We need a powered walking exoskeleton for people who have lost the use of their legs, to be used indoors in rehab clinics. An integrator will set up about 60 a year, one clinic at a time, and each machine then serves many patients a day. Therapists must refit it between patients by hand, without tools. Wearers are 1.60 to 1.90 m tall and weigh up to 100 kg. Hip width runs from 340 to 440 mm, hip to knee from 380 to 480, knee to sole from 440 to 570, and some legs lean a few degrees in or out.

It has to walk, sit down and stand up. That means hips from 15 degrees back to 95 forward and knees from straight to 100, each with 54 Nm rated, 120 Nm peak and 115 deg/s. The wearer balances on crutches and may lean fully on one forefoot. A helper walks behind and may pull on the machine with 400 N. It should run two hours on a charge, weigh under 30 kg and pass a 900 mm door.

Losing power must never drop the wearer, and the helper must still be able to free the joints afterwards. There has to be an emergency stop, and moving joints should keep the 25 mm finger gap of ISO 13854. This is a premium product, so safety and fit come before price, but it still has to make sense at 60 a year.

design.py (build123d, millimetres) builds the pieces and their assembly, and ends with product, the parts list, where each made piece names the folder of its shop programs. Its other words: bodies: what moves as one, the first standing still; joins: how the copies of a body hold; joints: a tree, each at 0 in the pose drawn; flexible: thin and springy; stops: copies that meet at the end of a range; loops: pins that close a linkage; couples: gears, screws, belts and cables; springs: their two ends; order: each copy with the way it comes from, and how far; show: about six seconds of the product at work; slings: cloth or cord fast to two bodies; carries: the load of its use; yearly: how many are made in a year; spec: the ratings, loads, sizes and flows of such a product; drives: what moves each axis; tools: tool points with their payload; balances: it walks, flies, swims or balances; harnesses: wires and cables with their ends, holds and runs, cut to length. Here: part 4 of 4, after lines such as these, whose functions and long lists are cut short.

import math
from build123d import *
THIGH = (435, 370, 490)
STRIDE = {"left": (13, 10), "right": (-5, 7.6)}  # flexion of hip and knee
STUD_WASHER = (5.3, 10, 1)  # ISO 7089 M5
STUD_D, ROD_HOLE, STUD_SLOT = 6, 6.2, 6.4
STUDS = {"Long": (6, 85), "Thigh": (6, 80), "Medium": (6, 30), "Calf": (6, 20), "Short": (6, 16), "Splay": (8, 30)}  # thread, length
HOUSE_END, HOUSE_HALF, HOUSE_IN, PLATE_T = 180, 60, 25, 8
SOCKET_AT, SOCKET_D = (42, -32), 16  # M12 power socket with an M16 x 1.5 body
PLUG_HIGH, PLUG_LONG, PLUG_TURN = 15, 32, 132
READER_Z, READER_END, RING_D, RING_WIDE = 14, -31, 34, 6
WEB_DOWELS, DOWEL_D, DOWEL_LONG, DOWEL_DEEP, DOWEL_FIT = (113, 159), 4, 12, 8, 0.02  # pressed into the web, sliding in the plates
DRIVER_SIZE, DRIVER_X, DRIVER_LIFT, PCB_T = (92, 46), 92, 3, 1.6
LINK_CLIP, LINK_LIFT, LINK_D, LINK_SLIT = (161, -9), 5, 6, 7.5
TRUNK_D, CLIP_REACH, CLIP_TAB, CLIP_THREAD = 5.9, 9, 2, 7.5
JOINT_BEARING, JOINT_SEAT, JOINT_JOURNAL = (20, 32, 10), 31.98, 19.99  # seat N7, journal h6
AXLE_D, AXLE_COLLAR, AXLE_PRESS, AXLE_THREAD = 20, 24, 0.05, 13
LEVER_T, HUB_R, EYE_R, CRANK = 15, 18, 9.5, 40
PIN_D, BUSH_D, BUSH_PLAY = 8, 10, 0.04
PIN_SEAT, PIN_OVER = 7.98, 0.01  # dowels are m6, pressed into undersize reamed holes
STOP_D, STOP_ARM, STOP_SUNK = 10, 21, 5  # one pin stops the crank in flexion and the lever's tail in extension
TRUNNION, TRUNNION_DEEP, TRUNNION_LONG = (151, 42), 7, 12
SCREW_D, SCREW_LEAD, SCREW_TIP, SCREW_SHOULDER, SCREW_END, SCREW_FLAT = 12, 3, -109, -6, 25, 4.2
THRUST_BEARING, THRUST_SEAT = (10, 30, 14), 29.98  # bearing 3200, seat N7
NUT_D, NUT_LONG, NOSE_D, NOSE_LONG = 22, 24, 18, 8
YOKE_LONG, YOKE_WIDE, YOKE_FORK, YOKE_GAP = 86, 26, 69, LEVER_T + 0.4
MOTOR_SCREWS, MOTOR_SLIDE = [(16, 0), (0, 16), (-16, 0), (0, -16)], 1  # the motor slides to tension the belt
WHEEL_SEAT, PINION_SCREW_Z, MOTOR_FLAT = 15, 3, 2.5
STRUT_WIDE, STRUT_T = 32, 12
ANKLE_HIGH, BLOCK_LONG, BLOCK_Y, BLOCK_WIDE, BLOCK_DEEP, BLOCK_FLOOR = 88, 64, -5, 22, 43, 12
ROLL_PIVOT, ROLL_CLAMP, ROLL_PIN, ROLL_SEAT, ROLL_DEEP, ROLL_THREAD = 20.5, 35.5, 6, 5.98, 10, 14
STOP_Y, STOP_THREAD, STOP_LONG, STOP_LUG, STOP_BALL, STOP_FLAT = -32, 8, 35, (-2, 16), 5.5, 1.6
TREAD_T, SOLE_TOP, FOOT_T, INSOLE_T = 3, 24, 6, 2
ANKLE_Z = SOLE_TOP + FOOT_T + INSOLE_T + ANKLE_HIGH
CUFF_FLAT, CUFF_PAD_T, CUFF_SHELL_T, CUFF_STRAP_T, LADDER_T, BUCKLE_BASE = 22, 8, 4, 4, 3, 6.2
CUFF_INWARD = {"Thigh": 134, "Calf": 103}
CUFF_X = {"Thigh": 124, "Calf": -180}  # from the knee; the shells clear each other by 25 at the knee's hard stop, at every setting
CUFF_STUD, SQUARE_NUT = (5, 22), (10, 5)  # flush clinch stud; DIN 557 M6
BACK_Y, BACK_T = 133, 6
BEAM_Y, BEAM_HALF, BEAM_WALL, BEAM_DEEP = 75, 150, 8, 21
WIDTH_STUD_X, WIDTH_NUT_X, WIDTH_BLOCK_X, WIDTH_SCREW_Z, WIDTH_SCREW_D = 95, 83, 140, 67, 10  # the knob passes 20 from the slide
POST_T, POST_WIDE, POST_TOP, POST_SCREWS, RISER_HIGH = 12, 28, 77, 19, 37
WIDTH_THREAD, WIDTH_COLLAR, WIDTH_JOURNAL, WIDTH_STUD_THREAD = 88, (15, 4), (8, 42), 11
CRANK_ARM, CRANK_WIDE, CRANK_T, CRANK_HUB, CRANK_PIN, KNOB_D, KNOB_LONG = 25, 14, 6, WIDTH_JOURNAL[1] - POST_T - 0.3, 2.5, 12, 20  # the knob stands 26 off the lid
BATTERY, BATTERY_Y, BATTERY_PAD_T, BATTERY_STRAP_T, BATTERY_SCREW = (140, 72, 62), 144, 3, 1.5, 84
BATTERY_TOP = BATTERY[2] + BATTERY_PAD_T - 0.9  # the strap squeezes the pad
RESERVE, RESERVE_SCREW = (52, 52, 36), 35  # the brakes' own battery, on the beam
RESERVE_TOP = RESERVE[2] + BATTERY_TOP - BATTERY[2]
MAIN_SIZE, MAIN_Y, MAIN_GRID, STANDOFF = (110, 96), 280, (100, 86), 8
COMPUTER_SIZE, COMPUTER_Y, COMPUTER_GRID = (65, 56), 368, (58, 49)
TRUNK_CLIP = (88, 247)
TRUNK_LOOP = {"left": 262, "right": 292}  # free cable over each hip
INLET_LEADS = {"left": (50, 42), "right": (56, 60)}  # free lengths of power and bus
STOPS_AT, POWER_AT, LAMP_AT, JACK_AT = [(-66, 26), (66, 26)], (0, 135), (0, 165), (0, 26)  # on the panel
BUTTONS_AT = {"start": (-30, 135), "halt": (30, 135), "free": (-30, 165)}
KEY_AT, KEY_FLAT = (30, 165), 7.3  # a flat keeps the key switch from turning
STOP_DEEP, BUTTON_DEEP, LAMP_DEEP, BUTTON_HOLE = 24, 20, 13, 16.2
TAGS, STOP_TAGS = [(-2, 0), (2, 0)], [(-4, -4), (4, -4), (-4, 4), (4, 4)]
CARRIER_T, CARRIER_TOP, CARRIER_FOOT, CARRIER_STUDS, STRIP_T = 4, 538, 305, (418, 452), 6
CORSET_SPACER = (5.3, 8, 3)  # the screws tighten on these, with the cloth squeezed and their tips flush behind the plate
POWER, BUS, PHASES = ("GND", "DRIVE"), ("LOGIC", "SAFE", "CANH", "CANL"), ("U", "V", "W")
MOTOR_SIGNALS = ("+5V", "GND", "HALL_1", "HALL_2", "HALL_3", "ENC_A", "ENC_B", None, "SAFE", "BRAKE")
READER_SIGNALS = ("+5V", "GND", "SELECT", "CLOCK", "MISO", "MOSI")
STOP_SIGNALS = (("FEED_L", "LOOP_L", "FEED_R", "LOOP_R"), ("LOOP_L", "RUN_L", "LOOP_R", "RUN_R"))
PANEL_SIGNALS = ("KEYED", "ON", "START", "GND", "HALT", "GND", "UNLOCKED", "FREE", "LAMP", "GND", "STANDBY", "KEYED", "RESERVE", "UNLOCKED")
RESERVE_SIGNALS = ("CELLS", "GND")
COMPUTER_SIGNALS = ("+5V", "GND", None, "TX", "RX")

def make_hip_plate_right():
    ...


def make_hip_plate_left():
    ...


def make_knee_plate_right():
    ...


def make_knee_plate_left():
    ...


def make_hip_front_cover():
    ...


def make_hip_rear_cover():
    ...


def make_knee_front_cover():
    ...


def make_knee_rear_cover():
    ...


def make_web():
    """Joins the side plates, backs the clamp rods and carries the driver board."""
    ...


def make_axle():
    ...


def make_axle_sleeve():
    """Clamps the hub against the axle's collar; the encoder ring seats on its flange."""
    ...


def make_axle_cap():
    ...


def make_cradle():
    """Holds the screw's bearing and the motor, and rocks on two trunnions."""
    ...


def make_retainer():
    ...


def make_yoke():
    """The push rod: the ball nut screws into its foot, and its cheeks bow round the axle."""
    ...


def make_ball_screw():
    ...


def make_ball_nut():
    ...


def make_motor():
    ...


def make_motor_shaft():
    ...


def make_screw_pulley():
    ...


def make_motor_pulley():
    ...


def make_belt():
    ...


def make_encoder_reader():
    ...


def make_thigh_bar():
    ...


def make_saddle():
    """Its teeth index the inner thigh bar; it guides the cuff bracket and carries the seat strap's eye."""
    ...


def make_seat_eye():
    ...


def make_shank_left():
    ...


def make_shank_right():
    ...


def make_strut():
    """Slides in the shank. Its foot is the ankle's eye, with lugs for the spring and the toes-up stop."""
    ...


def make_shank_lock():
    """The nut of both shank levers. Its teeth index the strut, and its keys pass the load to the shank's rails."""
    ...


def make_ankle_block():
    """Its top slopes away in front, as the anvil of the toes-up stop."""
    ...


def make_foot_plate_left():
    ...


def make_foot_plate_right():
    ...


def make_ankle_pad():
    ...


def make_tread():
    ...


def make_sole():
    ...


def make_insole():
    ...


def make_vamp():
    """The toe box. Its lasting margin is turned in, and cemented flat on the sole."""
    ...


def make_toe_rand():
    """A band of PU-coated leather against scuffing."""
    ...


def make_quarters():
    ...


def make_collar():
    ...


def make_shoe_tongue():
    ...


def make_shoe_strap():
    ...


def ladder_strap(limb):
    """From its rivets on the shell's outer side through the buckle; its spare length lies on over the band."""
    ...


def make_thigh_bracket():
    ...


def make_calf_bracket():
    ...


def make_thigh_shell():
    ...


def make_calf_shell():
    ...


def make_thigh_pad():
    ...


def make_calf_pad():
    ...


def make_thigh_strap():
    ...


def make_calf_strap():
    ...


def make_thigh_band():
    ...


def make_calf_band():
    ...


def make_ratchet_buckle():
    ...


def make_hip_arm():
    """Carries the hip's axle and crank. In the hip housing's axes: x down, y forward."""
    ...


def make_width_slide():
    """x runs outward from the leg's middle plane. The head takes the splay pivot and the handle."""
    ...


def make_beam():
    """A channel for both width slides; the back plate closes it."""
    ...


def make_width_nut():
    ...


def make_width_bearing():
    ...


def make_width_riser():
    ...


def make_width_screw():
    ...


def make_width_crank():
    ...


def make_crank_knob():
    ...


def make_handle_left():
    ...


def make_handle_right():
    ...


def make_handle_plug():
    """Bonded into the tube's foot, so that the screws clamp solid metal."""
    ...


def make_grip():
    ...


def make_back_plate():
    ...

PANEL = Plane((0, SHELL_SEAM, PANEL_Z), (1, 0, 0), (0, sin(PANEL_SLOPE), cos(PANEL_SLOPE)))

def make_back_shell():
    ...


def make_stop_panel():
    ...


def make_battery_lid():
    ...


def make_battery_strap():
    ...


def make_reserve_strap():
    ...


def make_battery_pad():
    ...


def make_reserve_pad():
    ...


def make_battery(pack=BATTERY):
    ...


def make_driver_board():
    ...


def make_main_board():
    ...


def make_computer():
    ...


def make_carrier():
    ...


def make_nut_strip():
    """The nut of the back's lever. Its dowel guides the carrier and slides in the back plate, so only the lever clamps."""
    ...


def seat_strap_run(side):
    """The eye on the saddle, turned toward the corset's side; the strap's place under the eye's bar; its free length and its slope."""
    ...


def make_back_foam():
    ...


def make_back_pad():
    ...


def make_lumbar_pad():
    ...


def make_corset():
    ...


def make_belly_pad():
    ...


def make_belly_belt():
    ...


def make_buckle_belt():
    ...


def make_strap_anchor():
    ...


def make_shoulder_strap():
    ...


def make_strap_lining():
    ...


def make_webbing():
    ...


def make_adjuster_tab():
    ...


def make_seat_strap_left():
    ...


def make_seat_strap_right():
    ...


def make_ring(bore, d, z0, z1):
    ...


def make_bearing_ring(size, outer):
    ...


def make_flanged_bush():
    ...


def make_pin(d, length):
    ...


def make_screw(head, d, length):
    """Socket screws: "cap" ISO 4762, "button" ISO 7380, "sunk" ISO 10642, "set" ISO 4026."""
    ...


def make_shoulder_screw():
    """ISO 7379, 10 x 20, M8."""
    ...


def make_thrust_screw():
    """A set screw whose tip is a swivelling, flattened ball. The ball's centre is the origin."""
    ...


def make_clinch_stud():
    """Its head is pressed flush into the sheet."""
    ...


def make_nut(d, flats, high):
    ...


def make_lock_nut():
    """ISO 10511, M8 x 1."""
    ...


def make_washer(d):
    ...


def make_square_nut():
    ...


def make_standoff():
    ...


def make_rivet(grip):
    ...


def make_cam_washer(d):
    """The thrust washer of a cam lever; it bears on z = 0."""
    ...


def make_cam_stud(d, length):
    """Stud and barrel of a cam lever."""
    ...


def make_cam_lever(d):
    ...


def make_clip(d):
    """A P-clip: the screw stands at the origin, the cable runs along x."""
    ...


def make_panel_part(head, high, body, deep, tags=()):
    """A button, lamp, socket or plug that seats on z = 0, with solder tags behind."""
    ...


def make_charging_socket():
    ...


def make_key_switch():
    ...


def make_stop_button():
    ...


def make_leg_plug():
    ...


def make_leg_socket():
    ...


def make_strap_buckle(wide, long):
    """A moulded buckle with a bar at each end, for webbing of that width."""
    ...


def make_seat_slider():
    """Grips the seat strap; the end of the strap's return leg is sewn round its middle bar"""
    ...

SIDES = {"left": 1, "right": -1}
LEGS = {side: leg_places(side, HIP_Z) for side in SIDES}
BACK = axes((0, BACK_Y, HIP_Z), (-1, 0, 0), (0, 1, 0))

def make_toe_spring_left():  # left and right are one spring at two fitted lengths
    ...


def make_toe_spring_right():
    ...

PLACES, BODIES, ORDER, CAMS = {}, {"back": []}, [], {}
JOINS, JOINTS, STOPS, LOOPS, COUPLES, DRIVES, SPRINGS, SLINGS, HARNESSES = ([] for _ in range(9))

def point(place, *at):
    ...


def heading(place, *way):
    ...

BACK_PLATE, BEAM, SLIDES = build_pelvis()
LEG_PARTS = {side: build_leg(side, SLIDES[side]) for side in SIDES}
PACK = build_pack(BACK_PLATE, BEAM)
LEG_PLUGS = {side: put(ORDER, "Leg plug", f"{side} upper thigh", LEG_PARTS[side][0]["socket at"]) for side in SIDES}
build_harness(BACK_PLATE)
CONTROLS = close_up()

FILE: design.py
# ---- Wiring
# Rails: BAT 36 V, 30 A, from the battery.  DRIVE 36 V, 14 A a leg (both motors at rated power; the drivers allow 20 A for three
#   seconds), from BAT through a 15 A fuse and a relay for each leg.  ON 36 V, 2 A, through key and power button, makes LOGIC, 24 V.
#   SAFE 24 V feeds the brakes and the gate drivers. It always runs through both stop buttons: from LOGIC while the controller
#   hears all four drivers and no charger is plugged in, or from RESERVE, 27 V (23 at 0.85 A), through key and "free" button.
#   Each leg has a 1 A fuse in LOGIC and a self-resetting one in SAFE.  Each board makes its own 5 and 3.3 V.
# Each motor (7 A, 16 A peak): the bridge of the driver board beside it, by "phases".  Its brake (0.2 A, closes when SAFE drops),
#   Hall sensors and encoder: the same board, by "motor signals".  Each joint encoder: the same board, by "encoder".
# Hip drivers: "trunk" and "inlet" from the main board.  Knee drivers: "link" from the hip's.  Both carry DRIVE, LOGIC, SAFE and CAN.
# Stop buttons: SAFE and the relays' coils, by "stop".  Key, power and command buttons, lamp: "panel".
# Rescue: "free" is dead until the key is turned, which switches all else off. While a helper then holds "free", the reserve battery
#   ("reserve", good for 90 minutes) opens the brakes and shorts the motors, with no converter or controller: under 60 N m
#   a joint gives way at less than 10 deg/s.  Charger, 2 A: "charge", through a diode.  There is no fan.
# Stance is told from motor currents, joint angles and the inertial sensor, without sole or force sensors

BUS_WIRES = (("black", 14), ("red", 14), ("orange", 0.2), ("yellow", 0.5), ("white", 0.05), ("blue", 0.05))
COLOURS = ("red", "black", "brown", "grey", "blue", "white", "violet", "pink", "orange", "pink", "red", "brown", "yellow", "violet")


def end_on(name, by, place, at, out, row=None, **more):
    return {"on": name, "by": by, "at": point(place, *at), "out": heading(place, *out), **({"row": heading(place, *row)} if row else {}), **more}


def tags_of(name, at, deep, tags):
    place = BACK * PANEL.location * Pos(*at, -deep - 4)
    return end_on(name, "solder", place, (0, 0, 0), (0, 0, -1), pins={str(k): point(place, *tag) for k, tag in enumerate(tags, 1)})


def harness(name, after, a, b, via, nets, sizes, cover=None, holds=None):
    """Wires from pin to like pin of two ends; via: the free lengths, points and holds between them."""
    HARNESSES.append({"name": name, "after": after, "ends": {"a": a, "b": b}, "holds": holds or {},
                      "runs": [{"via": ["a", *via, "b"], **({"cover": cover} if cover else {})}],
                      "wires": [[net, f"a.{k}", f"b.{k}", *size] for k, (net, size) in enumerate(zip(nets, sizes), 1) if net]})
    return HARNESSES[-1]


def taped(name, place, at, along):
    return {"tape": {"by": "tape", "on": name, "at": point(place, *at), "along": heading(place, *along)}}


def wires(size, amps):
    return [(f"{size} {colour} silicone", amps) for colour in COLOURS]

def wire_drive(parts):
    """The leads run along the side plates, clear of the lever."""
    name, place, tail = parts["name"], parts["place"], parts["tail"]
    socket = lambda ref: {"board": parts["driver"], "ref": ref}
    after = parts["clip"]["by"]
    harness(f"{name} phases", after, socket("J3"), end_on(parts["motor"], "lead", tail, (7, -14, 0), (0, 0, -1), (1, 0, 0), pitch=2.4),
            [70, point(place, 22, -42, 14)], PHASES, wires("AWG20", 7)[2:])
    harness(f"{name} motor signals", after, socket("J4"), end_on(parts["motor"], "lead", tail, (6, 14, 0), (0, 0, -1), (1, 0, 0), pitch=1),
            [118, point(place, 48, -68, -4), point(place, 26, -60, -15), point(place, 20, -36, -16)], MOTOR_SIGNALS, wires("AWG28", 0.2))
    harness(f"{name} encoder", after, socket("J5"), end_on(parts["reader"], "lead", place, (-24, -13, READER_Z + 6), (0, -1, 0), (1, 0, 0), pitch=1),
            [95, point(place, 66, -67, -6), point(place, 60, -67, 8), point(place, 40, -64, 19), "tape", 60], READER_SIGNALS, wires("AWG28", 0.1),
            holds=taped(parts[1], place, (10, -54, HOUSE_IN - 1.5), (-2, 1, 0)))


def bus_wires(a, b, thick="AWG16", thin="AWG26", insulation="silicone", leg=""):
    """The six wires of a leg. a and b: the names of a power plug and a signal plug, or of one end that takes all six."""
    pins = lambda ends: [f"{ends[0]}.{k}" for k in range(1, 7)] if len(ends) == 1 else [f"{end}.{k + 1}" for end, nets in zip(ends, (POWER, BUS)) for k in range(len(nets))]
    return [[net + leg * (net in ("DRIVE", "LOGIC", "SAFE")), *pair, f"{thick if net in POWER else thin} {colour} {insulation}", amps]
            for net, *pair, (colour, amps) in zip(POWER + BUS, pins(a), pins(b), BUS_WIRES)]


def wire_leg(side, *refs):
    way, (hip, knee) = SIDES[side], LEG_PARTS[side]
    wire_drive(hip)
    wire_drive(knee)
    upper, inlet, (power, bus) = hip["place"], hip["socket at"], INLET_LEADS[side]
    plugs = lambda board, names, refs, **more: {name: {"board": board, "ref": ref, **more} for name, ref in zip(names, refs)}
    near, far = ("power", "bus"), ("knee power", "knee bus")
    HARNESSES.append({"name": f"{side} inlet", "after": hip["socket"], "wires": bus_wires(near, ["socket"]),
                      "ends": {**plugs(hip["driver"], near, ("J1", "J6"), fitted_in_place=True), "socket": end_on(hip["socket"], "lead", inlet, (0, 0, -PLATE_T - 1), (0, 0, -1))},
                      "runs": [["power", power, point(upper, 28, -46, -5), "socket"], {"via": ["bus", bus, point(upper, 34, -46, -12), "socket"], "cover": "twisted"}]})
    HARNESSES.append({"name": f"{side} link", "after": f"@{side} lower thigh", "wires": bus_wires(near, far), "holds": {"upper": hip["clip"], "lower": knee["clip"]},
                      "ends": plugs(hip["driver"], near, ("J2", "J7")) | plugs(knee["driver"], far, ("J2", "J7")),
                      "runs": [{"via": ["upper", 210, point(upper, THIGH[0] / 2, 0, 0), "lower"], "cover": "sleeve"},
                               *[[end, length, hold] for ends, hold in ((near, "upper"), (far, "lower")) for end, length in zip(ends, (13, 29))]]})
    cores = bus_wires(near, ["jacket"], "1.5 mm2", "0.34 mm2", "PTFE", "_" + side[0].upper())  # the thick cores bear 16.7 A, behind 15 A fuses
    jacket = {"by": "strip", "at": point(BACK, -way * (TRUNK_CLIP[0] - 5), TRUNK_CLIP[1] + CLIP_REACH, STANDOFF + TRUNK_D / 2 + 1), "along": heading(BACK, -way, 0, 0)}
    plug = end_on(hip["socket"], "M12 power 6", inlet, (PLUG_LONG, 0, PLUG_HIGH), (1, 0, 0), drawn=LEG_PLUGS[side])
    HARNESSES.append({"name": f"{side} trunk", "after": LEG_PLUGS[side], "wires": cores, "holds": PACK[side], "ends": {**plugs(PACK["main"], near, refs), "jacket": jacket, "plug": plug},
                      "runs": [["power", 18.5, "jacket"], ["bus", 34, "jacket"],
                               ["jacket", 5, "pack", 250, point(BACK, -way * 165, 225, 0), "arm", TRUNK_LOOP[side], point(LEGS[side]["arm"], -105, 0, -way * 70), "plug"]],
                      "cables": [{"kind": "2x1.5+4x0.34 PTFE robot cable", "d": TRUNK_D, "from": "jacket", "to": "plug",
                                  "cores": [[net, str(k), str(k), size, amps] for k, (net, _, _, size, amps) in enumerate(cores, 1)]}]})


def wire_pack():
    socket = lambda ref: {"board": PACK["main"], "ref": ref}
    after = LEG_PLUGS["right"]
    harness("battery", after, socket("J1"), end_on(PACK["battery"], "lead", BACK, (0, BATTERY_Y + BATTERY[1] / 2, 44), (0, 1, 0), (-1, 0, 0), pitch=5),
            [55], ("GND", "BAT"), wires("AWG12", 29)[1::-1])
    leads = end_on(PACK["reserve"], "lead", BACK, (-15, BEAM_Y + 19, BEAM_DEEP + RESERVE_TOP), (0, 0, 1), (1, 0, 0), pitch=2)
    harness("reserve", after, socket("J11"), leads, [125, "tape", 90], RESERVE_SIGNALS, wires("AWG24", 0.9),
            holds=taped(PACK["battery"], BACK, (-18, BATTERY_Y + 27, BATTERY_TOP + 1.5), (0, -1, 0)))
    header = end_on(PACK["computer"], "JST XH 5", BACK, (0, COMPUTER_Y - 22, STANDOFF + PCB_T + 7), (0, 0, 1), (1, 0, 0))
    harness("computer", after, socket("J8"), header, [48], COMPUTER_SIGNALS, wires("AWG24", 0.8))
    for name, at, ref, nets in zip(CONTROLS["Stop button"], STOPS_AT, ("J4", "J5"), STOP_SIGNALS):
        harness(f"stop {name[-1]}", after, socket(ref), tags_of(name, at, STOP_DEEP, STOP_TAGS), [110], nets, wires("AWG24", 0.5))
    harness("charge", after, socket("J6"), tags_of(CONTROLS["Charging socket"][0], JACK_AT, LAMP_DEEP, TAGS), [100], ("CHARGE", "GND"), wires("AWG22", 2))
    ends = {"power": tags_of(CONTROLS["Power button"][0], POWER_AT, BUTTON_DEEP, TAGS),
            **{word: tags_of(name, at, BUTTON_DEEP, TAGS) for name, (word, at) in zip(CONTROLS["Command button"], BUTTONS_AT.items())},
            "lamp": tags_of(CONTROLS["Status lamp"][0], LAMP_AT, LAMP_DEEP, TAGS), "key": tags_of(CONTROLS["Key switch"][0], KEY_AT, STOP_DEEP, STOP_TAGS)}
    tags = [f"{name}.{pin}" for name, end in ends.items() for pin in end["pins"]]
    HARNESSES.append({"name": "panel", "after": after, "ends": {"board": socket("J7"), **ends}, "runs": [["board", length, name] for name, length in zip(ends, (75, 70, 95, 90, 90, 105))],
                      "wires": [[net, f"board.{k}", tag, *size] for k, (net, tag, size) in enumerate(zip(PANEL_SIGNALS, tags, wires("AWG24", 1.1)), 1)]})


wire_leg("left", "J2", "J9")
wire_leg("right", "J3", "J10")
wire_pack()


def placed(name, piece):
    return [place * piece for place in PLACES[name]]


if __name__ == "__main__":
    assembly = Compound(children=[
        *placed("Hip arm", make_hip_arm()),  # Hip arm
        *placed("Hip plate left", make_hip_plate_left()),  # Hip plate left
        *placed("Hip plate right", make_hip_plate_right()),  # Hip plate right
        *placed("Knee plate left", make_knee_plate_left()),  # Knee plate left
        *placed("Knee plate right", make_knee_plate_right()),  # Knee plate right
        *placed("Thigh bar", make_thigh_bar()),  # Thigh bar
        *placed("Strut", make_strut()),  # Strut
        *placed("Ankle block", make_ankle_block()),  # Ankle block
        *placed("Cradle", make_cradle()),  # Cradle
        *placed("Yoke", make_yoke()),  # Yoke
        *placed("Width slide", make_width_slide()),  # Width slide
        *placed("Carrier", make_carrier()),  # Carrier
        *placed("Thigh shell", make_thigh_shell()),  # Thigh shell
        *placed("Calf shell", make_calf_shell()),  # Calf shell
        *placed("Shank left", make_shank_left()),  # Shank left
        *placed("Shank right", make_shank_right()),  # Shank right
        *placed("Beam", make_beam()),  # Beam
        *placed("Web", make_web()),  # Web
        *placed("Saddle", make_saddle()),  # Saddle
        *placed("Axle cap", make_axle_cap()),  # Axle cap
        *placed("Width crank", make_width_crank()),  # Width crank
        *placed("Back plate", make_back_plate()),  # Back plate
        *placed("Handle left", make_handle_left()),  # Handle left
        *placed("Handle right", make_handle_right()),  # Handle right
        *placed("Handle plug", make_handle_plug()),  # Handle plug
        *placed("Battery strap", make_battery_strap()),  # Battery strap
        *placed("Reserve strap", make_reserve_strap()),  # Reserve strap
        *placed("Nut strip", make_nut_strip()),  # Nut strip
        *placed("Seat eye", make_seat_eye()),  # Seat eye
        *placed("Retainer", make_retainer()),  # Retainer
        *placed("Foot plate left", make_foot_plate_left()),  # Foot plate left
        *placed("Foot plate right", make_foot_plate_right()),  # Foot plate right
        *placed("Thigh bracket", make_thigh_bracket()),  # Thigh bracket
        *placed("Calf bracket", make_calf_bracket()),  # Calf bracket
        *placed("Axle", make_axle()),  # Axle
        *placed("Width screw", make_width_screw()),  # Width screw
        *placed("Width nut", make_width_nut()),  # Width nut
        *placed("Width bearing", make_width_bearing()),  # Width bearing
        *placed("Toe spring left", make_toe_spring_left()),  # Toe spring left
        *placed("Toe spring right", make_toe_spring_right()),  # Toe spring right
        *placed("Hip front cover", make_hip_front_cover()),  # Hip front cover
        *placed("Hip rear cover", make_hip_rear_cover()),  # Hip rear cover
        *placed("Knee front cover", make_knee_front_cover()),  # Knee front cover
        *placed("Knee rear cover", make_knee_rear_cover()),  # Knee rear cover
        *placed("Back shell", make_back_shell()),  # Back shell
        *placed("Stop panel", make_stop_panel()),  # Stop panel
        *placed("Battery lid", make_battery_lid()),  # Battery lid
        *placed("Driver board", make_driver_board()),  # Driver board
        *placed("Main board", make_main_board()),  # Main board
        *placed("Back pad", make_back_pad()),  # Back pad
        *placed("Lumbar pad", make_lumbar_pad()),  # Lumbar pad
        *placed("Corset", make_corset()),  # Corset
        *placed("Belly pad", make_belly_pad()),  # Belly pad
        *placed("Belly belt", make_belly_belt()),  # Belly belt
        *placed("Buckle belt", make_buckle_belt()),  # Buckle belt
        *placed("Shoulder strap", make_shoulder_strap()),  # Shoulder strap
        *placed("Strap anchor", make_strap_anchor()),  # Strap anchor
        *placed("Strap lining", make_strap_lining()),  # Strap lining
        *placed("Webbing", make_webbing()),  # Webbing
        *placed("Seat strap left", make_seat_strap_left()),  # Seat strap left
        *placed("Seat strap right", make_seat_strap_right()),  # Seat strap right
        *placed("Thigh pad", make_thigh_pad()),  # Thigh pad
        *placed("Calf pad", make_calf_pad()),  # Calf pad
        *placed("Thigh strap", make_thigh_strap()),  # Thigh strap
        *placed("Calf strap", make_calf_strap()),  # Calf strap
        *placed("Vamp", make_vamp()),  # Vamp
        *placed("Toe rand", make_toe_rand()),  # Toe rand
        *placed("Quarters", make_quarters()),  # Quarters
        *placed("Shoe tongue", make_shoe_tongue()),  # Shoe tongue
        *placed("Collar", make_collar()),  # Collar
        *placed("Shoe strap", make_shoe_strap()),  # Shoe strap
        *placed("Back foam", make_back_foam()),  # Back foam
        *placed("Sole", make_sole()),  # Sole
        *placed("Battery pad", make_battery_pad()),  # Battery pad
        *placed("Reserve pad", make_reserve_pad()),  # Reserve pad
        *placed("Tread", make_tread()),  # Tread
        *placed("Insole", make_insole()),  # Insole
        *placed("Shank lock", make_shank_lock()),  # Shank lock
        *placed("Width riser", make_width_riser()),  # Width riser
        *placed("Axle sleeve", make_axle_sleeve()),  # Axle sleeve
        *placed("Thigh band", make_thigh_band()),  # Thigh band
        *placed("Calf band", make_calf_band()),  # Calf band
        *placed("Adjuster tab", make_adjuster_tab()),  # Adjuster tab
        *placed("Ankle pad", make_ankle_pad()),  # Ankle pad
        *placed("Motor", make_motor()),  # Motor
        *placed("Motor shaft", make_motor_shaft()),  # Motor shaft
        *placed("Ball screw", make_ball_screw()),  # Ball screw
        *placed("Ball nut", make_ball_nut()),  # Ball nut
        *placed("Thrust bearing outer", make_bearing_ring(THRUST_BEARING, True)),  # Thrust bearing outer
        *placed("Thrust bearing inner", make_bearing_ring(THRUST_BEARING, False)),  # Thrust bearing inner
        *placed("Joint bearing outer", make_bearing_ring(JOINT_BEARING, True)),  # Joint bearing outer
        *placed("Joint bearing inner", make_bearing_ring(JOINT_BEARING, False)),  # Joint bearing inner
        *placed("Screw pulley", make_screw_pulley()),  # Screw pulley
        *placed("Motor pulley", make_motor_pulley()),  # Motor pulley
        *placed("Belt", make_belt()),  # Belt
        *placed("Encoder ring", make_ring(AXLE_COLLAR + 0.02, RING_D, 0, RING_WIDE)),  # Encoder ring
        *placed("Encoder reader", make_encoder_reader()),  # Encoder reader
        *placed("Trunnion bush", make_flanged_bush()),  # Trunnion bush
        *placed("Eye bush", make_ring(PIN_D + BUSH_PLAY, BUSH_D, -LEVER_T / 2, LEVER_T / 2)),  # Eye bush
        *placed("Ankle bush", make_ring(PIN_D + BUSH_PLAY, BUSH_D, -STRUT_T / 2, STRUT_T / 2)),  # Ankle bush
        *placed("Trunnion", make_pin(PIN_D, TRUNNION_LONG)),  # Trunnion
        *placed("Yoke pin", make_pin(PIN_D + PIN_OVER, YOKE_WIDE)),  # Yoke pin
        *placed("Ankle pin", make_pin(PIN_D, BLOCK_WIDE)),  # Ankle pin
        *placed("Stop pin", make_pin(STOP_D + PIN_OVER, 2 * (HOUSE_IN + STOP_SUNK))),  # Stop pin
        *placed("Eversion pin", make_pin(ROLL_PIN, ROLL_DEEP + FOOT_T)),  # Eversion pin
        *placed("Guide pin", make_pin(STUD_D, BACK_T + CARRIER_T + STRIP_T)),  # Guide pin
        *placed("Web dowel", make_pin(DOWEL_D, DOWEL_LONG)),  # Web dowel
        *placed("Crank pin", make_pin(CRANK_PIN, CRANK_WIDE)),  # Crank pin
        *placed("Lock nut", make_lock_nut()),  # Lock nut
        *placed("Stop nut", make_nut(STOP_THREAD, 13, 4)),  # Stop nut
        *placed("Cuff stud", make_clinch_stud()),  # Cuff stud
        *placed("Stud washer", make_ring(*STUD_WASHER[:2], 0, STUD_WASHER[2])),  # Stud washer
        *placed("Stud nut", make_nut(CUFF_STUD[0], 8, 4.7)),  # Stud nut
        *placed("Washer M3", make_washer(3)),  # Washer M3
        *placed("Washer M4", make_washer(4)),  # Washer M4
        *placed("Washer M5", make_washer(5)),  # Washer M5
        *placed("Corset spacer", make_ring(*CORSET_SPACER[:2], 0, CORSET_SPACER[2])),  # Corset spacer
        *placed("Square nut", make_square_nut()),  # Square nut
        *placed("Splay pivot", make_shoulder_screw()),  # Splay pivot
        *placed("Crank knob", make_crank_knob()),  # Crank knob
        *placed("Grip", make_grip()),  # Grip
        *placed("Ratchet buckle", make_ratchet_buckle()),  # Ratchet buckle
        *placed("Thigh ladder", ladder_strap("Thigh")),  # Thigh ladder
        *placed("Calf ladder", ladder_strap("Calf")),  # Calf ladder
        *placed("Belt buckle", make_strap_buckle(38, 48)),  # Belt buckle
        *placed("Strap adjuster", make_strap_buckle(25, 40)),  # Strap adjuster
        *placed("Seat slider", make_seat_slider()),  # Seat slider
        *placed("Cam washer M6", make_cam_washer(6)),  # Cam washer M6
        *placed("Cam washer M8", make_cam_washer(8)),  # Cam washer M8
        *placed("Long cam stud", make_cam_stud(*STUDS["Long"])),  # Long cam stud
        *placed("Long cam lever", make_cam_lever(6)),  # Long cam lever
        *placed("Thigh cam stud", make_cam_stud(*STUDS["Thigh"])),  # Thigh cam stud
        *placed("Thigh cam lever", make_cam_lever(6)),  # Thigh cam lever
        *placed("Medium cam stud", make_cam_stud(*STUDS["Medium"])),  # Medium cam stud
        *placed("Medium cam lever", make_cam_lever(6)),  # Medium cam lever
        *placed("Calf cam stud", make_cam_stud(*STUDS["Calf"])),  # Calf cam stud
        *placed("Calf cam lever", make_cam_lever(6)),  # Calf cam lever
        *placed("Short cam stud", make_cam_stud(*STUDS["Short"])),  # Short cam stud
        *placed("Short cam lever", make_cam_lever(6)),  # Short cam lever
        *placed("Splay cam stud", make_cam_stud(*STUDS["Splay"])),  # Splay cam stud
        *placed("Splay cam lever", make_cam_lever(8)),  # Splay cam lever
        *placed("Battery", make_battery()),  # Battery
        *placed("Reserve battery", make_battery(RESERVE)),  # Reserve battery
        *placed("Computer", make_computer()),  # Computer
        *placed("Stop button", make_stop_button()),  # Stop button
        *placed("Power button", make_panel_part(19, 2.5, 16, BUTTON_DEEP, TAGS)),  # Power button
        *placed("Command button", make_panel_part(19, 2.5, 16, BUTTON_DEEP, TAGS)),  # Command button
        *placed("Key switch", make_key_switch()),  # Key switch
        *placed("Status lamp", make_panel_part(10, 3, 8, LAMP_DEEP, TAGS)),  # Status lamp
        *placed("Charging socket", make_charging_socket()),  # Charging socket
        *placed("Panel nut M16", make_nut(16, 19, 3)),  # Panel nut M16
        *placed("Panel nut M8", make_nut(8, 11, 2)),  # Panel nut M8
        *placed("Leg socket", make_leg_socket()),  # Leg socket
        *placed("Leg plug", make_leg_plug()),  # Leg plug
        *placed("Blanking plug", make_panel_part(20, 1.5, SOCKET_D, 7)),  # Blanking plug
        *placed("Trunk clip", make_clip(TRUNK_D)),  # Trunk clip
        *placed("Link clip", make_clip(LINK_D)),  # Link clip
        *placed("Standoff", make_standoff()),  # Standoff
        *placed("Rivet 4x7", make_rivet(CUFF_SHELL_T + LADDER_T)),  # Rivet 4x7
        *placed("Button screw M3x8", make_screw("button", 3, 8)),  # Button screw M3x8
        *placed("Button screw M3x16", make_screw("button", 3, 16)),  # Button screw M3x16
        *placed("Button screw M4x6", make_screw("button", 4, 6)),  # Button screw M4x6
        *placed("Button screw M4x8", make_screw("button", 4, 8)),  # Button screw M4x8
        *placed("Button screw M5x10", make_screw("button", 5, 10)),  # Button screw M5x10
        *placed("Button screw M5x12", make_screw("button", 5, 12)),  # Button screw M5x12
        *placed("Button screw M6x16", make_screw("button", 6, 16)),  # Button screw M6x16
        *placed("Button screw M8x35", make_screw("button", 8, 35)),  # Button screw M8x35
        *placed("Bright screw M4x8", make_screw("button", 4, 8)),  # Bright screw M4x8
        *placed("Bright screw M6x8", make_screw("button", 6, 8)),  # Bright screw M6x8
        *placed("Cap screw M3x5", make_screw("cap", 3, 5)),  # Cap screw M3x5
        *placed("Cap screw M4x60", make_screw("cap", 4, 60)),  # Cap screw M4x60
        *placed("Cap screw M4x70", make_screw("cap", 4, 70)),  # Cap screw M4x70
        *placed("Set screw M3x4", make_screw("set", 3, 4)),  # Set screw M3x4
        *placed("Thrust screw", make_thrust_screw()),  # Thrust screw
        *placed("Sunk screw M4x12", make_screw("sunk", 4, 12)),  # Sunk screw M4x12
        *placed("Sunk screw M4x16", make_screw("sunk", 4, 16)),  # Sunk screw M4x16
        *placed("Sunk screw M6x16", make_screw("sunk", 6, 16)),  # Sunk screw M6x16
    ])


def thread(male, d, pitch, z0, z1, x=0, y=0):
    return {"male": male, "d": d, "pitch": pitch, "from": [x, y, z0], "to": [x, y, z1]}


def gait(left, right, seconds):
    move = {}
    for side, pose in (("left", left), ("right", right)):
        hip, knee = STRIDE[side]
        move |= {f"{side} {name}": round(value - drawn, 1) for name, value, drawn in zip(("hip", "knee", "ankle"), pose, (hip, knee, knee - hip))}
    return {"move": move, "seconds": seconds}


AL7075, AL6061, AL5052, STAINLESS = "aluminium 7075-T6", "aluminium 6061-T6", "aluminium 5052-H32", "stainless steel 304"
ANODISED, BLUE_ANODISED, BLUE, CLOTH = "black anodised", "#161d3e anodised", "#141a38 paint", "black fabric"
MOTOR = "brushless servo motor 45 mm, 36 V 230 W, 5000 rpm, 0.44 N m (1.0 peak), with Hall sensors, encoder and spring brake 0.6 N m (24 V coil)"
BALL_SCREW = "ball screw and nut 12 x 3, thread 100 long, collar 15 x 3, nose M18 x 1, 4.3 kN (8 static)"
THRUST = "double-row angular contact ball bearing 3200-2RS, 10 x 30 x 14"
PIVOT_BEARING = "double-row angular contact ball bearing 3804-2RS, 20 x 32 x 10, 5.8 kN (4.85 static)"

product = {
    "name": "Lower-limb rehabilitation exoskeleton",
    "yearly": 60,
    "pieces": {
        "Hip arm": {"folder": "hip_arm", "material": AL7075, "finish": ANODISED},
        "Hip plate left": {"folder": "hip_plate_left", "material": AL7075, "finish": ANODISED},
        "Hip plate right": {"folder": "hip_plate_right", "material": AL7075, "finish": ANODISED},
        "Knee plate left": {"folder": "knee_plate_left", "material": AL7075, "finish": ANODISED},
        "Knee plate right": {"folder": "knee_plate_right", "material": AL7075, "finish": ANODISED},
        "Thigh bar": {"folder": "thigh_bar", "material": AL7075, "finish": ANODISED},
        "Strut": {"folder": "strut", "material": AL7075, "finish": ANODISED},
        "Ankle block": {"folder": "ankle_block", "material": AL7075, "finish": ANODISED},
        "Cradle": {"folder": "cradle", "material": AL7075, "finish": ANODISED},
        "Yoke": {"folder": "yoke", "material": AL7075, "finish": ANODISED},
        "Width slide": {"folder": "width_slide", "material": AL7075, "finish": ANODISED},
        "Carrier": {"folder": "carrier", "material": AL7075, "finish": ANODISED},
        "Thigh shell": {"folder": "thigh_shell", "material": AL7075, "finish": ANODISED},
        "Calf shell": {"folder": "calf_shell", "material": AL7075, "finish": ANODISED},
        "Shank left": {"folder": "shank_left", "material": AL7075, "finish": BLUE_ANODISED},
        "Shank right": {"folder": "shank_right", "material": AL7075, "finish": BLUE_ANODISED},
        "Beam": {"folder": "beam", "material": AL6061, "finish": ANODISED},
        "Web": {"folder": "web", "material": AL6061, "finish": ANODISED},
        "Saddle": {"folder": "saddle", "material": AL7075, "finish": ANODISED},
        "Axle cap": {"folder": "axle_cap", "material": AL6061, "finish": ANODISED},
        "Width crank": {"folder": "width_crank", "material": AL6061, "finish": ANODISED},
        "Back plate": {"folder": "back_plate", "material": AL6061, "finish": ANODISED},
        "Handle left": {"folder": "handle_left", "material": AL6061, "finish": ANODISED},
        "Handle right": {"folder": "handle_right", "material": AL6061, "finish": ANODISED},
        "Handle plug": {"folder": "handle_plug", "material": AL6061, "finish": "aluminium"},
        "Battery strap": {"folder": "battery_strap", "material": AL5052, "finish": ANODISED},
        "Reserve strap": {"folder": "reserve_strap", "material": AL5052, "finish": ANODISED},
        "Nut strip": {"folder": "nut_strip", "material": STAINLESS, "finish": "stainless steel"},
        "Seat eye": {"folder": "seat_eye", "material": STAINLESS, "finish": "blackened steel"},
        "Retainer": {"folder": "retainer", "material": "stainless spring steel 301", "finish": "stainless steel"},
        "Foot plate left": {"folder": "foot_plate_left", "material": "stainless steel 420", "finish": "blackened steel"},
        "Foot plate right": {"folder": "foot_plate_right", "material": "stainless steel 420", "finish": "blackened steel"},
        "Thigh bracket": {"folder": "thigh_bracket", "material": AL7075, "finish": ANODISED},
        "Calf bracket": {"folder": "calf_bracket", "material": AL7075, "finish": ANODISED},
        "Axle": {"folder": "axle", "material": AL7075, "finish": ANODISED},
        "Width screw": {"folder": "width_screw", "material": "stainless steel 303", "finish": "stainless steel", "threads": [thread(True, WIDTH_SCREW_D, 1.5, -WIDTH_COLLAR[1] - 3, -WIDTH_COLLAR[1] - WIDTH_THREAD)]},
        "Width nut": {"folder": "width_nut", "material": "phosphor bronze", "finish": "bronze", "threads": [{"male": False, "d": WIDTH_SCREW_D, "pitch": 1.5, "from": [-POST_T / 2, 0, 0], "to": [POST_T / 2, 0, 0]}]},
        "Width bearing": {"folder": "width_bearing", "material": "phosphor bronze", "finish": "bronze"},
        "Toe spring left": {"folder": "toe_spring_left", "material": "spring steel", "finish": "blackened steel"},
        "Toe spring right": {"folder": "toe_spring_right", "material": "spring steel", "finish": "blackened steel"},
        "Hip front cover": {"folder": "hip_front_cover", "material": "PA12", "finish": BLUE},
        "Hip rear cover": {"folder": "hip_rear_cover", "material": "PA12", "finish": BLUE},
        "Knee front cover": {"folder": "knee_front_cover", "material": "PA12", "finish": BLUE},
        "Knee rear cover": {"folder": "knee_rear_cover", "material": "PA12", "finish": BLUE},
        "Back shell": {"folder": "back_shell", "material": "PA12", "finish": "#25272e paint"},
        "Stop panel": {"folder": "stop_panel", "material": "PA12", "finish": "#25272e paint"},
        "Battery lid": {"folder": "battery_lid", "material": "PA12", "finish": "#25272e paint"},
        "Driver board": {"folder": "driver_board", "material": "FR4", "finish": "green plastic"},
        "Main board": {"folder": "main_board", "material": "FR4", "finish": "green plastic"},
        "Back pad": {"folder": "back_pad", "material": "fabric", "finish": CLOTH},
        "Lumbar pad": {"folder": "lumbar_pad", "material": "fabric", "finish": CLOTH},
        "Corset": {"folder": "corset", "material": "fabric", "finish": CLOTH},
        "Belly pad": {"folder": "belly_pad", "material": "fabric", "finish": CLOTH},
        "Belly belt": {"folder": "belly_belt", "material": "fabric", "finish": CLOTH},
        "Buckle belt": {"folder": "buckle_belt", "material": "fabric", "finish": CLOTH},
        "Shoulder strap": {"folder": "shoulder_strap", "material": "fabric", "finish": CLOTH},
        "Strap anchor": {"folder": "strap_anchor", "material": "fabric", "finish": CLOTH},
        "Strap lining": {"folder": "strap_lining", "material": "fabric", "finish": CLOTH},
        "Webbing": {"folder": "webbing", "material": "fabric", "finish": CLOTH},
        "Seat strap left": {"folder": "seat_strap_left", "material": "fabric", "finish": CLOTH},
        "Seat strap right": {"folder": "seat_strap_right", "material": "fabric", "finish": CLOTH},
        "Thigh pad": {"folder": "thigh_pad", "material": "fabric", "finish": CLOTH},
        "Calf pad": {"folder": "calf_pad", "material": "fabric", "finish": CLOTH},
        "Thigh strap": {"folder": "thigh_strap", "material": "fabric", "finish": CLOTH},
        "Calf strap": {"folder": "calf_strap", "material": "fabric", "finish": CLOTH},
        "Vamp": {"folder": "vamp", "material": "fabric", "finish": CLOTH},
        "Toe rand": {"folder": "toe_rand", "material": "leather", "finish": "black plastic"},
        "Quarters": {"folder": "quarters", "material": "fabric", "finish": CLOTH},
        "Shoe tongue": {"folder": "shoe_tongue", "material": "fabric", "finish": CLOTH},
        "Collar": {"folder": "collar", "material": "fabric", "finish": CLOTH},
        "Shoe strap": {"folder": "shoe_strap", "material": "fabric", "finish": CLOTH},
        "Back foam": {"folder": "back_foam", "material": "foam", "finish": "black foam"},
        "Sole": {"folder": "sole", "material": "foam", "finish": "black foam"},
        "Battery pad": {"folder": "battery_pad", "material": "foam", "finish": "black foam"},
        "Reserve pad": {"folder": "reserve_pad", "material": "foam", "finish": "black foam"},
        "Tread": {"folder": "tread", "material": "rubber NR", "finish": "black rubber"},
        "Insole": {"folder": "insole", "material": "ABS", "finish": "black plastic"},
        "Shank lock": {"folder": "shank_lock", "material": AL7075, "finish": ANODISED},
        "Width riser": {"folder": "width_riser", "material": AL6061, "finish": ANODISED},
        "Axle sleeve": {"folder": "axle_sleeve", "material": AL7075, "finish": ANODISED},
        "Thigh band": {"folder": "thigh_band", "material": "fabric", "finish": CLOTH},
        "Calf band": {"folder": "calf_band", "material": "fabric", "finish": CLOTH},
        "Adjuster tab": {"folder": "adjuster_tab", "material": "fabric", "finish": CLOTH},
        "Ankle pad": {"folder": "ankle_pad", "material": "foam", "finish": "black foam"},
        "Motor": {"bought": MOTOR, "material": "steel", "finish": "black paint", "grams": 560, "threads": [thread(False, 3, 0.5, 0, -6, x, y) for x, y in MOTOR_SCREWS]},
        "Motor shaft": {"bought": MOTOR, "material": "steel", "finish": "bright steel", "grams": 130},
        "Ball screw": {"bought": BALL_SCREW, "material": "bearing steel", "finish": "bright steel", "grams": 98, "threads": [thread(True, 8, 1, WHEEL_SEAT - 1, SCREW_END)]},
        "Ball nut": {"bought": BALL_SCREW, "material": "bearing steel", "finish": "grey steel", "grams": 55, "threads": [thread(True, NOSE_D, 1, 0, -NOSE_LONG)]},
        "Thrust bearing outer": {"bought": THRUST, "material": "bearing steel", "finish": "bright steel", "grams": 20},
        "Thrust bearing inner": {"bought": THRUST, "material": "bearing steel", "finish": "bright steel", "grams": 8},
        "Joint bearing outer": {"bought": PIVOT_BEARING, "material": "bearing steel", "finish": "bright steel", "grams": 15},
        "Joint bearing inner": {"bought": PIVOT_BEARING, "material": "bearing steel", "finish": "bright steel", "grams": 8},
        "Screw pulley": {"bought": "timing pulley GT3 3M, 48 teeth, 9 mm belt, webbed, D bore 10", "material": "aluminium 6061", "finish": "aluminium", "grams": 28},
        "Motor pulley": {"bought": "timing pulley GT3 3M, 16 teeth, 9 mm belt, D bore 6", "material": "aluminium 6061", "finish": "aluminium", "grams": 6, "threads": [{"male": False, "d": 3, "pitch": 0.5, "from": [MOTOR_FLAT, 0, PINION_SCREW_Z], "to": [6.5, 0, PINION_SCREW_Z]}]},
        "Belt": {"bought": "timing belt GT3, round-tooth 3 mm, 9 wide, endless, 189 long, 63 teeth", "material": "rubber", "finish": "black rubber", "grams": 4, "flexible": True},
        "Encoder ring": {"bought": "magnetic nonius ring 34, bore 24", "material": "steel", "finish": "black plastic", "grams": 19},
        "Encoder reader": {"bought": "magnetic encoder reader, absolute 17 bit, SPI, 5 V 0.1 A", "material": "zinc die casting", "finish": "zinc", "grams": 12},
        "Trunnion bush": {"bought": "flanged composite bush 8 x 10 x 5.5", "material": "bronze", "finish": "bronze", "grams": 2},
        "Eye bush": {"bought": "wrapped bush 8 x 10 x 15", "material": "bronze", "finish": "bronze", "grams": 3},
        "Ankle bush": {"bought": "wrapped bush 8 x 10 x 12", "material": "bronze", "finish": "bronze", "grams": 2},
        "Trunnion": {"bought": "ISO2338 8x12"},
        "Yoke pin": {"bought": "hardened dowel pin 8 m6 x 26, steel, ISO 8734", "material": "hardened steel, 60 HRC", "finish": "ground steel", "grams": 10},
        "Ankle pin": {"bought": "ISO2338 8x22"},
        "Stop pin": {"bought": "hardened dowel pin 10 m6 x 60, steel, ISO 8734", "material": "hardened steel, 60 HRC", "finish": "ground steel", "grams": 37},
        "Eversion pin": {"bought": "ISO2338 6x16"},
        "Guide pin": {"bought": "ISO2338 6x16"},
        "Web dowel": {"bought": "ISO2338 4x12"},
        "Crank pin": {"bought": "spring pin ISO 8752 2.5 x 14", "material": "spring steel", "finish": "blackened steel", "grams": 0.4},
        "Lock nut": {"bought": "ISO10511 M8x1"},
        "Stop nut": {"bought": "ISO4035 M8"},
        "Cuff stud": {"bought": "STUD M5x22"},
        "Stud washer": {"bought": "ISO7089 M5"},
        "Stud nut": {"bought": "ISO4032 M5"},
        "Washer M3": {"bought": "ISO7089 M3"},
        "Washer M4": {"bought": "large washer ISO7093 M4, 12 x 1", "material": "steel", "finish": "zinc steel", "grams": 0.8},
        "Washer M5": {"bought": "large washer ISO7093 M5, 15 x 1", "material": "steel", "finish": "zinc steel", "grams": 1.2},
        "Corset spacer": {"bought": "round spacer for M5, 5.3 x 8 x 3", "material": "stainless steel", "finish": "stainless steel", "grams": 0.7},
        "Square nut": {"bought": "square nut M6, 10 x 10 x 5, DIN 557", "material": "steel", "finish": "blackened steel", "grams": 3, "threads": [thread(False, 6, 1, 0, SQUARE_NUT[1])]},
        "Splay pivot": {"bought": "shoulder screw ISO 7379 10 x 20, M8", "material": "steel", "finish": "blackened steel", "grams": 27, "threads": [thread(True, 8, 1.25, -20, -33)]},
        "Crank knob": {"bought": "crank handle 12 x 20, M4 stud", "material": "PA6", "finish": "black plastic", "grams": 4, "threads": [thread(True, 4, 0.7, 0, -CRANK_T)]},
        "Grip": {"bought": "bicycle grip for 22 mm tube, 125 long", "material": "rubber", "finish": "black rubber", "grams": 50},
        "Ratchet buckle": {"bought": "ratchet buckle for 18 mm ladder strap, with a bar for 25 mm webbing", "material": "aluminium", "finish": "chrome", "grams": 28},
        "Thigh ladder": {"bought": "ladder strap 18 x 245", "material": "TPU", "finish": "dark grey plastic", "grams": 14},
        "Calf ladder": {"bought": "ladder strap 18 x 225", "material": "TPU", "finish": "dark grey plastic", "grams": 13},
        "Belt buckle": {"bought": "side release buckle 38", "material": "acetal (POM)", "finish": "black plastic", "grams": 16},
        "Strap adjuster": {"bought": "strap adjuster 25", "material": "acetal (POM)", "finish": "black plastic", "grams": 8},
        "Seat slider": {"bought": "webbing slider 38", "material": "acetal (POM)", "finish": "black plastic", "grams": 9},
        "Cam washer M6": {"bought": "thrust washer of an M6 cam lever, 16 x 5", "material": "stainless steel", "finish": "stainless steel", "grams": 6.5},
        "Cam washer M8": {"bought": "thrust washer of an M8 cam lever, 21 x 7", "material": "stainless steel", "finish": "stainless steel", "grams": 15},
        "Long cam stud": {"bought": "cam clamping lever M6 x 85, 4 kN", "material": "stainless steel", "finish": "stainless steel", "grams": 25, "threads": [thread(True, 6, 1, -65, -STUDS["Long"][1])]},
        "Long cam lever": {"bought": "cam clamping lever M6 x 85, 4 kN", "material": "aluminium", "finish": "black paint", "grams": 15},
        "Thigh cam stud": {"bought": "cam clamping lever M6 x 80, 4 kN", "material": "stainless steel", "finish": "stainless steel", "grams": 24, "threads": [thread(True, 6, 1, -65, -STUDS["Thigh"][1])]},
        "Thigh cam lever": {"bought": "cam clamping lever M6 x 80, 4 kN", "material": "aluminium", "finish": "black paint", "grams": 15},
        "Medium cam stud": {"bought": "cam clamping lever M6 x 30, 4 kN", "material": "stainless steel", "finish": "stainless steel", "grams": 13, "threads": [thread(True, 6, 1, -2, -STUDS["Medium"][1])]},
        "Medium cam lever": {"bought": "cam clamping lever M6 x 30, 4 kN", "material": "aluminium", "finish": "black paint", "grams": 15},
        "Calf cam stud": {"bought": "cam clamping lever M6 x 20, 4 kN", "material": "stainless steel", "finish": "stainless steel", "grams": 11, "threads": [thread(True, 6, 1, -2, -STUDS["Calf"][1])]},
        "Calf cam lever": {"bought": "cam clamping lever M6 x 20, 4 kN", "material": "aluminium", "finish": "black paint", "grams": 15},

        "Short cam stud": {"bought": "cam clamping lever M6 x 16, 4 kN", "material": "stainless steel", "finish": "stainless steel", "grams": 10, "threads": [thread(True, 6, 1, -2, -STUDS["Short"][1])]},
        "Short cam lever": {"bought": "cam clamping lever M6 x 16, 4 kN", "material": "aluminium", "finish": "black paint", "grams": 15},
        "Splay cam stud": {"bought": "cam clamping lever M8 x 30, 8 kN", "material": "stainless steel", "finish": "stainless steel", "grams": 28, "threads": [thread(True, 8, 1.25, -2, -STUDS["Splay"][1])]},
        "Splay cam lever": {"bought": "cam clamping lever M8 x 30, 8 kN", "material": "aluminium", "finish": "black paint", "grams": 36},
        "Battery": {"bought": "lithium-ion pack 10S2P, 36 V 6 Ah, 30 A (60 peak), with protection board and thermistor", "material": "ABS", "finish": "dark blue plastic", "grams": 1100},
        "Reserve battery": {"bought": "lithium primary pack, 9 x CR123A, 27 V 1.5 Ah, 1.5 A, with PTC and leads", "material": "PVC", "finish": "dark blue plastic", "grams": 165},
        "Computer": {"bought": "single-board computer with Wi-Fi and Bluetooth, 5 V 4 W", "material": "FR4", "finish": "green plastic", "grams": 30},
        "Stop button": {"bought": "emergency stop button 16 mm, 30 mm head, twist release, 2 NC, 30 V 3 A", "material": "PA6", "finish": "red plastic", "grams": 16, "threads": [thread(True, 16, 1, -0.5, -10)]},
        "Power button": {"bought": "latching push button 16 mm, 48 V 3 A", "material": "stainless steel", "finish": "stainless steel", "grams": 12, "threads": [thread(True, 16, 1, -0.5, -10)]},
        "Command button": {"bought": "momentary push button 16 mm, 36 V 2 A", "material": "stainless steel", "finish": "stainless steel", "grams": 12, "threads": [thread(True, 16, 1, -0.5, -10)]},
        "Key switch": {"bought": "key switch 16 mm, two positions, key comes out in the first only, 1 NC + 1 NO, 48 V 3 A", "material": "zinc die casting", "finish": "chrome", "grams": 25, "threads": [thread(True, 16, 1, -0.5, -10)]},
        "Status lamp": {"bought": "panel LED 8 mm, green, 10 mA", "material": "PC", "finish": "green plastic", "grams": 3, "threads": [thread(True, 8, 0.75, -0.5, -9)]},
        "Charging socket": {"bought": "DC panel socket 5.5 x 2.1, 48 V 3 A", "material": "brass", "finish": "chrome", "grams": 5, "threads": [thread(True, 8, 0.75, -0.5, -9)]},
        "Panel nut M16": {"bought": "panel nut M16 x 1", "material": "brass", "finish": "chrome", "grams": 3, "threads": [thread(False, 16, 1, 0, 3)]},
        "Panel nut M8": {"bought": "panel nut M8 x 0.75", "material": "brass", "finish": "chrome", "grams": 1, "threads": [thread(False, 8, 0.75, 0, 2)]},
        "Leg socket": {"bought": "M12 power panel socket, 6 pins: 2 of 16 A, 4 for signals", "material": "brass", "finish": "chrome", "grams": 14, "threads": [thread(True, SOCKET_D, 1.5, 0, -PLATE_T), thread(False, 12, 1, 3, -6)]},
        "Leg plug": {"bought": "M12 power plug, angled, 6 pins: 2 of 16 A, 4 for signals", "material": "PA6", "finish": "black plastic", "grams": 22, "threads": [thread(True, 12, 1, 3, -5)]},
        "Blanking plug": {"bought": "blanking plug M16 x 1.5", "material": "PA6", "finish": "black plastic", "grams": 2, "threads": [thread(True, SOCKET_D, 1.5, 0, -7)]},
        "Trunk clip": {"bought": "nylon P-clip 6", "material": "PA6", "finish": "black plastic", "grams": 1},
        "Link clip": {"bought": "nylon P-clip 6", "material": "PA6", "finish": "black plastic", "grams": 1},
        "Standoff": {"bought": "hexagon standoff M3 x 8, male and female", "material": "brass", "finish": "brass", "grams": 1.5, "threads": [thread(True, 3, 0.5, 0, -3.8), thread(False, 3, 0.5, STANDOFF, 1)]},
        "Rivet 4x7": {"bought": "RIVET 4x7"},
        "Button screw M3x8": {"bought": "ISO7380 M3x8"},
        "Button screw M3x16": {"bought": "ISO7380 M3x16"},
        "Button screw M4x6": {"bought": "ISO7380 M4x6"},
        "Button screw M4x8": {"bought": "ISO7380 M4x8"},
        "Button screw M5x10": {"bought": "ISO7380 M5x10"},
        "Button screw M5x12": {"bought": "ISO7380 M5x12"},
        "Button screw M6x16": {"bought": "ISO7380 M6x16"},
        "Button screw M8x35": {"bought": "ISO7380 M8x35"},
        "Bright screw M4x8": {"bought": "ISO7380 M4x8", "finish": "stainless steel"},
        "Bright screw M6x8": {"bought": "ISO7380 M6x8", "finish": "stainless steel"},
        "Cap screw M3x5": {"bought": "ISO4762 M3x5"},
        "Cap screw M4x60": {"bought": "ISO4762 M4x60"},
        "Cap screw M4x70": {"bought": "ISO4762 M4x70"},
        "Set screw M3x4": {"bought": "ISO4026 M3x4"},
        "Thrust screw": {"bought": "ball-ended thrust screw M8 x 35, flat-faced ball, hexagon socket, 15 kN", "material": "hardened steel", "finish": "blackened steel", "grams": 11, "threads": [thread(True, STOP_THREAD, 1.25, 1, STOP_LONG - STOP_FLAT)]},
        "Sunk screw M4x12": {"bought": "ISO10642 M4x12"},
        "Sunk screw M4x16": {"bought": "ISO10642 M4x16"},
        "Sunk screw M6x16": {"bought": "ISO10642 M6x16"},
    },
    "bodies": BODIES, "joins": JOINS, "joints": JOINTS, "stops": STOPS, "loops": LOOPS, "couples": COUPLES,
    "springs": SPRINGS, "slings": SLINGS, "drives": DRIVES, "harnesses": HARNESSES, "order": ORDER,
    # Every screw in a metal thread is fitted with medium thread locker
    "balances": True,  # it walks; the wearer keeps the balance, on crutches
    # What the legs of a 100 kg wearer put on cuffs and shoes in the swing
    "tools": [{"on": f"{limb} shell-{k}", "at": point(LEGS[side][link], CUFF_X[limb], 0, way * CUFF_INWARD[limb]), "payload_kg": kg}
              for k, (side, way) in enumerate(SIDES.items(), 1) for limb, link, kg in (("Thigh", "knee", 6), ("Calf", "shank", 6))]
    + [{"on": f"Insole-{k}", "at": point(LEGS[side]["foot"], 0, -50, ANKLE_Z - ANKLE_HIGH), "payload_kg": 1.5} for k, side in enumerate(SIDES, 1)],
    "carries": [{"on": ["Insole-1", "Insole-2"], "newtons": 1000}],
    # The walk keeps its knees bent, so that the standing foot stays at one height within 2 mm; the swinging foot stays level,
    # so that its toes clear the floor. Both knees bend further before a leg is raised high
    "show": [gait((15, 17, 2), (5, 19, 14), 0.6),
             gait((11, 22, 11), (25, 39, 14), 0.8), gait((5, 19, 14), (15, 17, 2), 0.75),
             gait((25, 39, 14), (11, 22, 11), 0.8), gait((15, 17, 2), (5, 19, 14), 0.75),
             gait((14, 28, 14), (14, 28, 14), 0.9),
             gait((14, 28, 14), (70, 90, 5), 1.2), gait((14, 28, 14), (14, 28, 14), 0.9),
             gait((70, 90, 5), (14, 28, 14), 0.9), gait((15, 17, 2), (5, 19, 14), 1.2),
             gait((13, 10, -3), (-5, 7.6, 12.6), 0.6)],
    "spec": {"grams": 23000, "volts": 36, "run_hours": 2,
             # A helper's pull, and what the drives' rated torque puts on cuffs and shoulder straps; then the pull of a seat strap, which keeps
             # the corset from riding up and is no sling, and a wearer who leans on the forefoot
             "loads": [{"on": on, "newtons": newtons, "way": [0, y, 0]}
                       for on, newtons, y in (("Grip-1", 400, 1), ("Thigh shell-1", 270, -1), ("Calf shell-1", 310, -1), ("Carrier-1", 280, -1))]
             + [{"on": "Seat eye-1", "newtons": 490, "way": heading(seat_strap_run("left")[0], 1, 0, 0)}, {"joint": "left thigh length", "newtons": 2400},
                {"joint": "left shank length", "newtons": 2400}, {"joint": "left ankle", "newton_metres": 130}]},
}
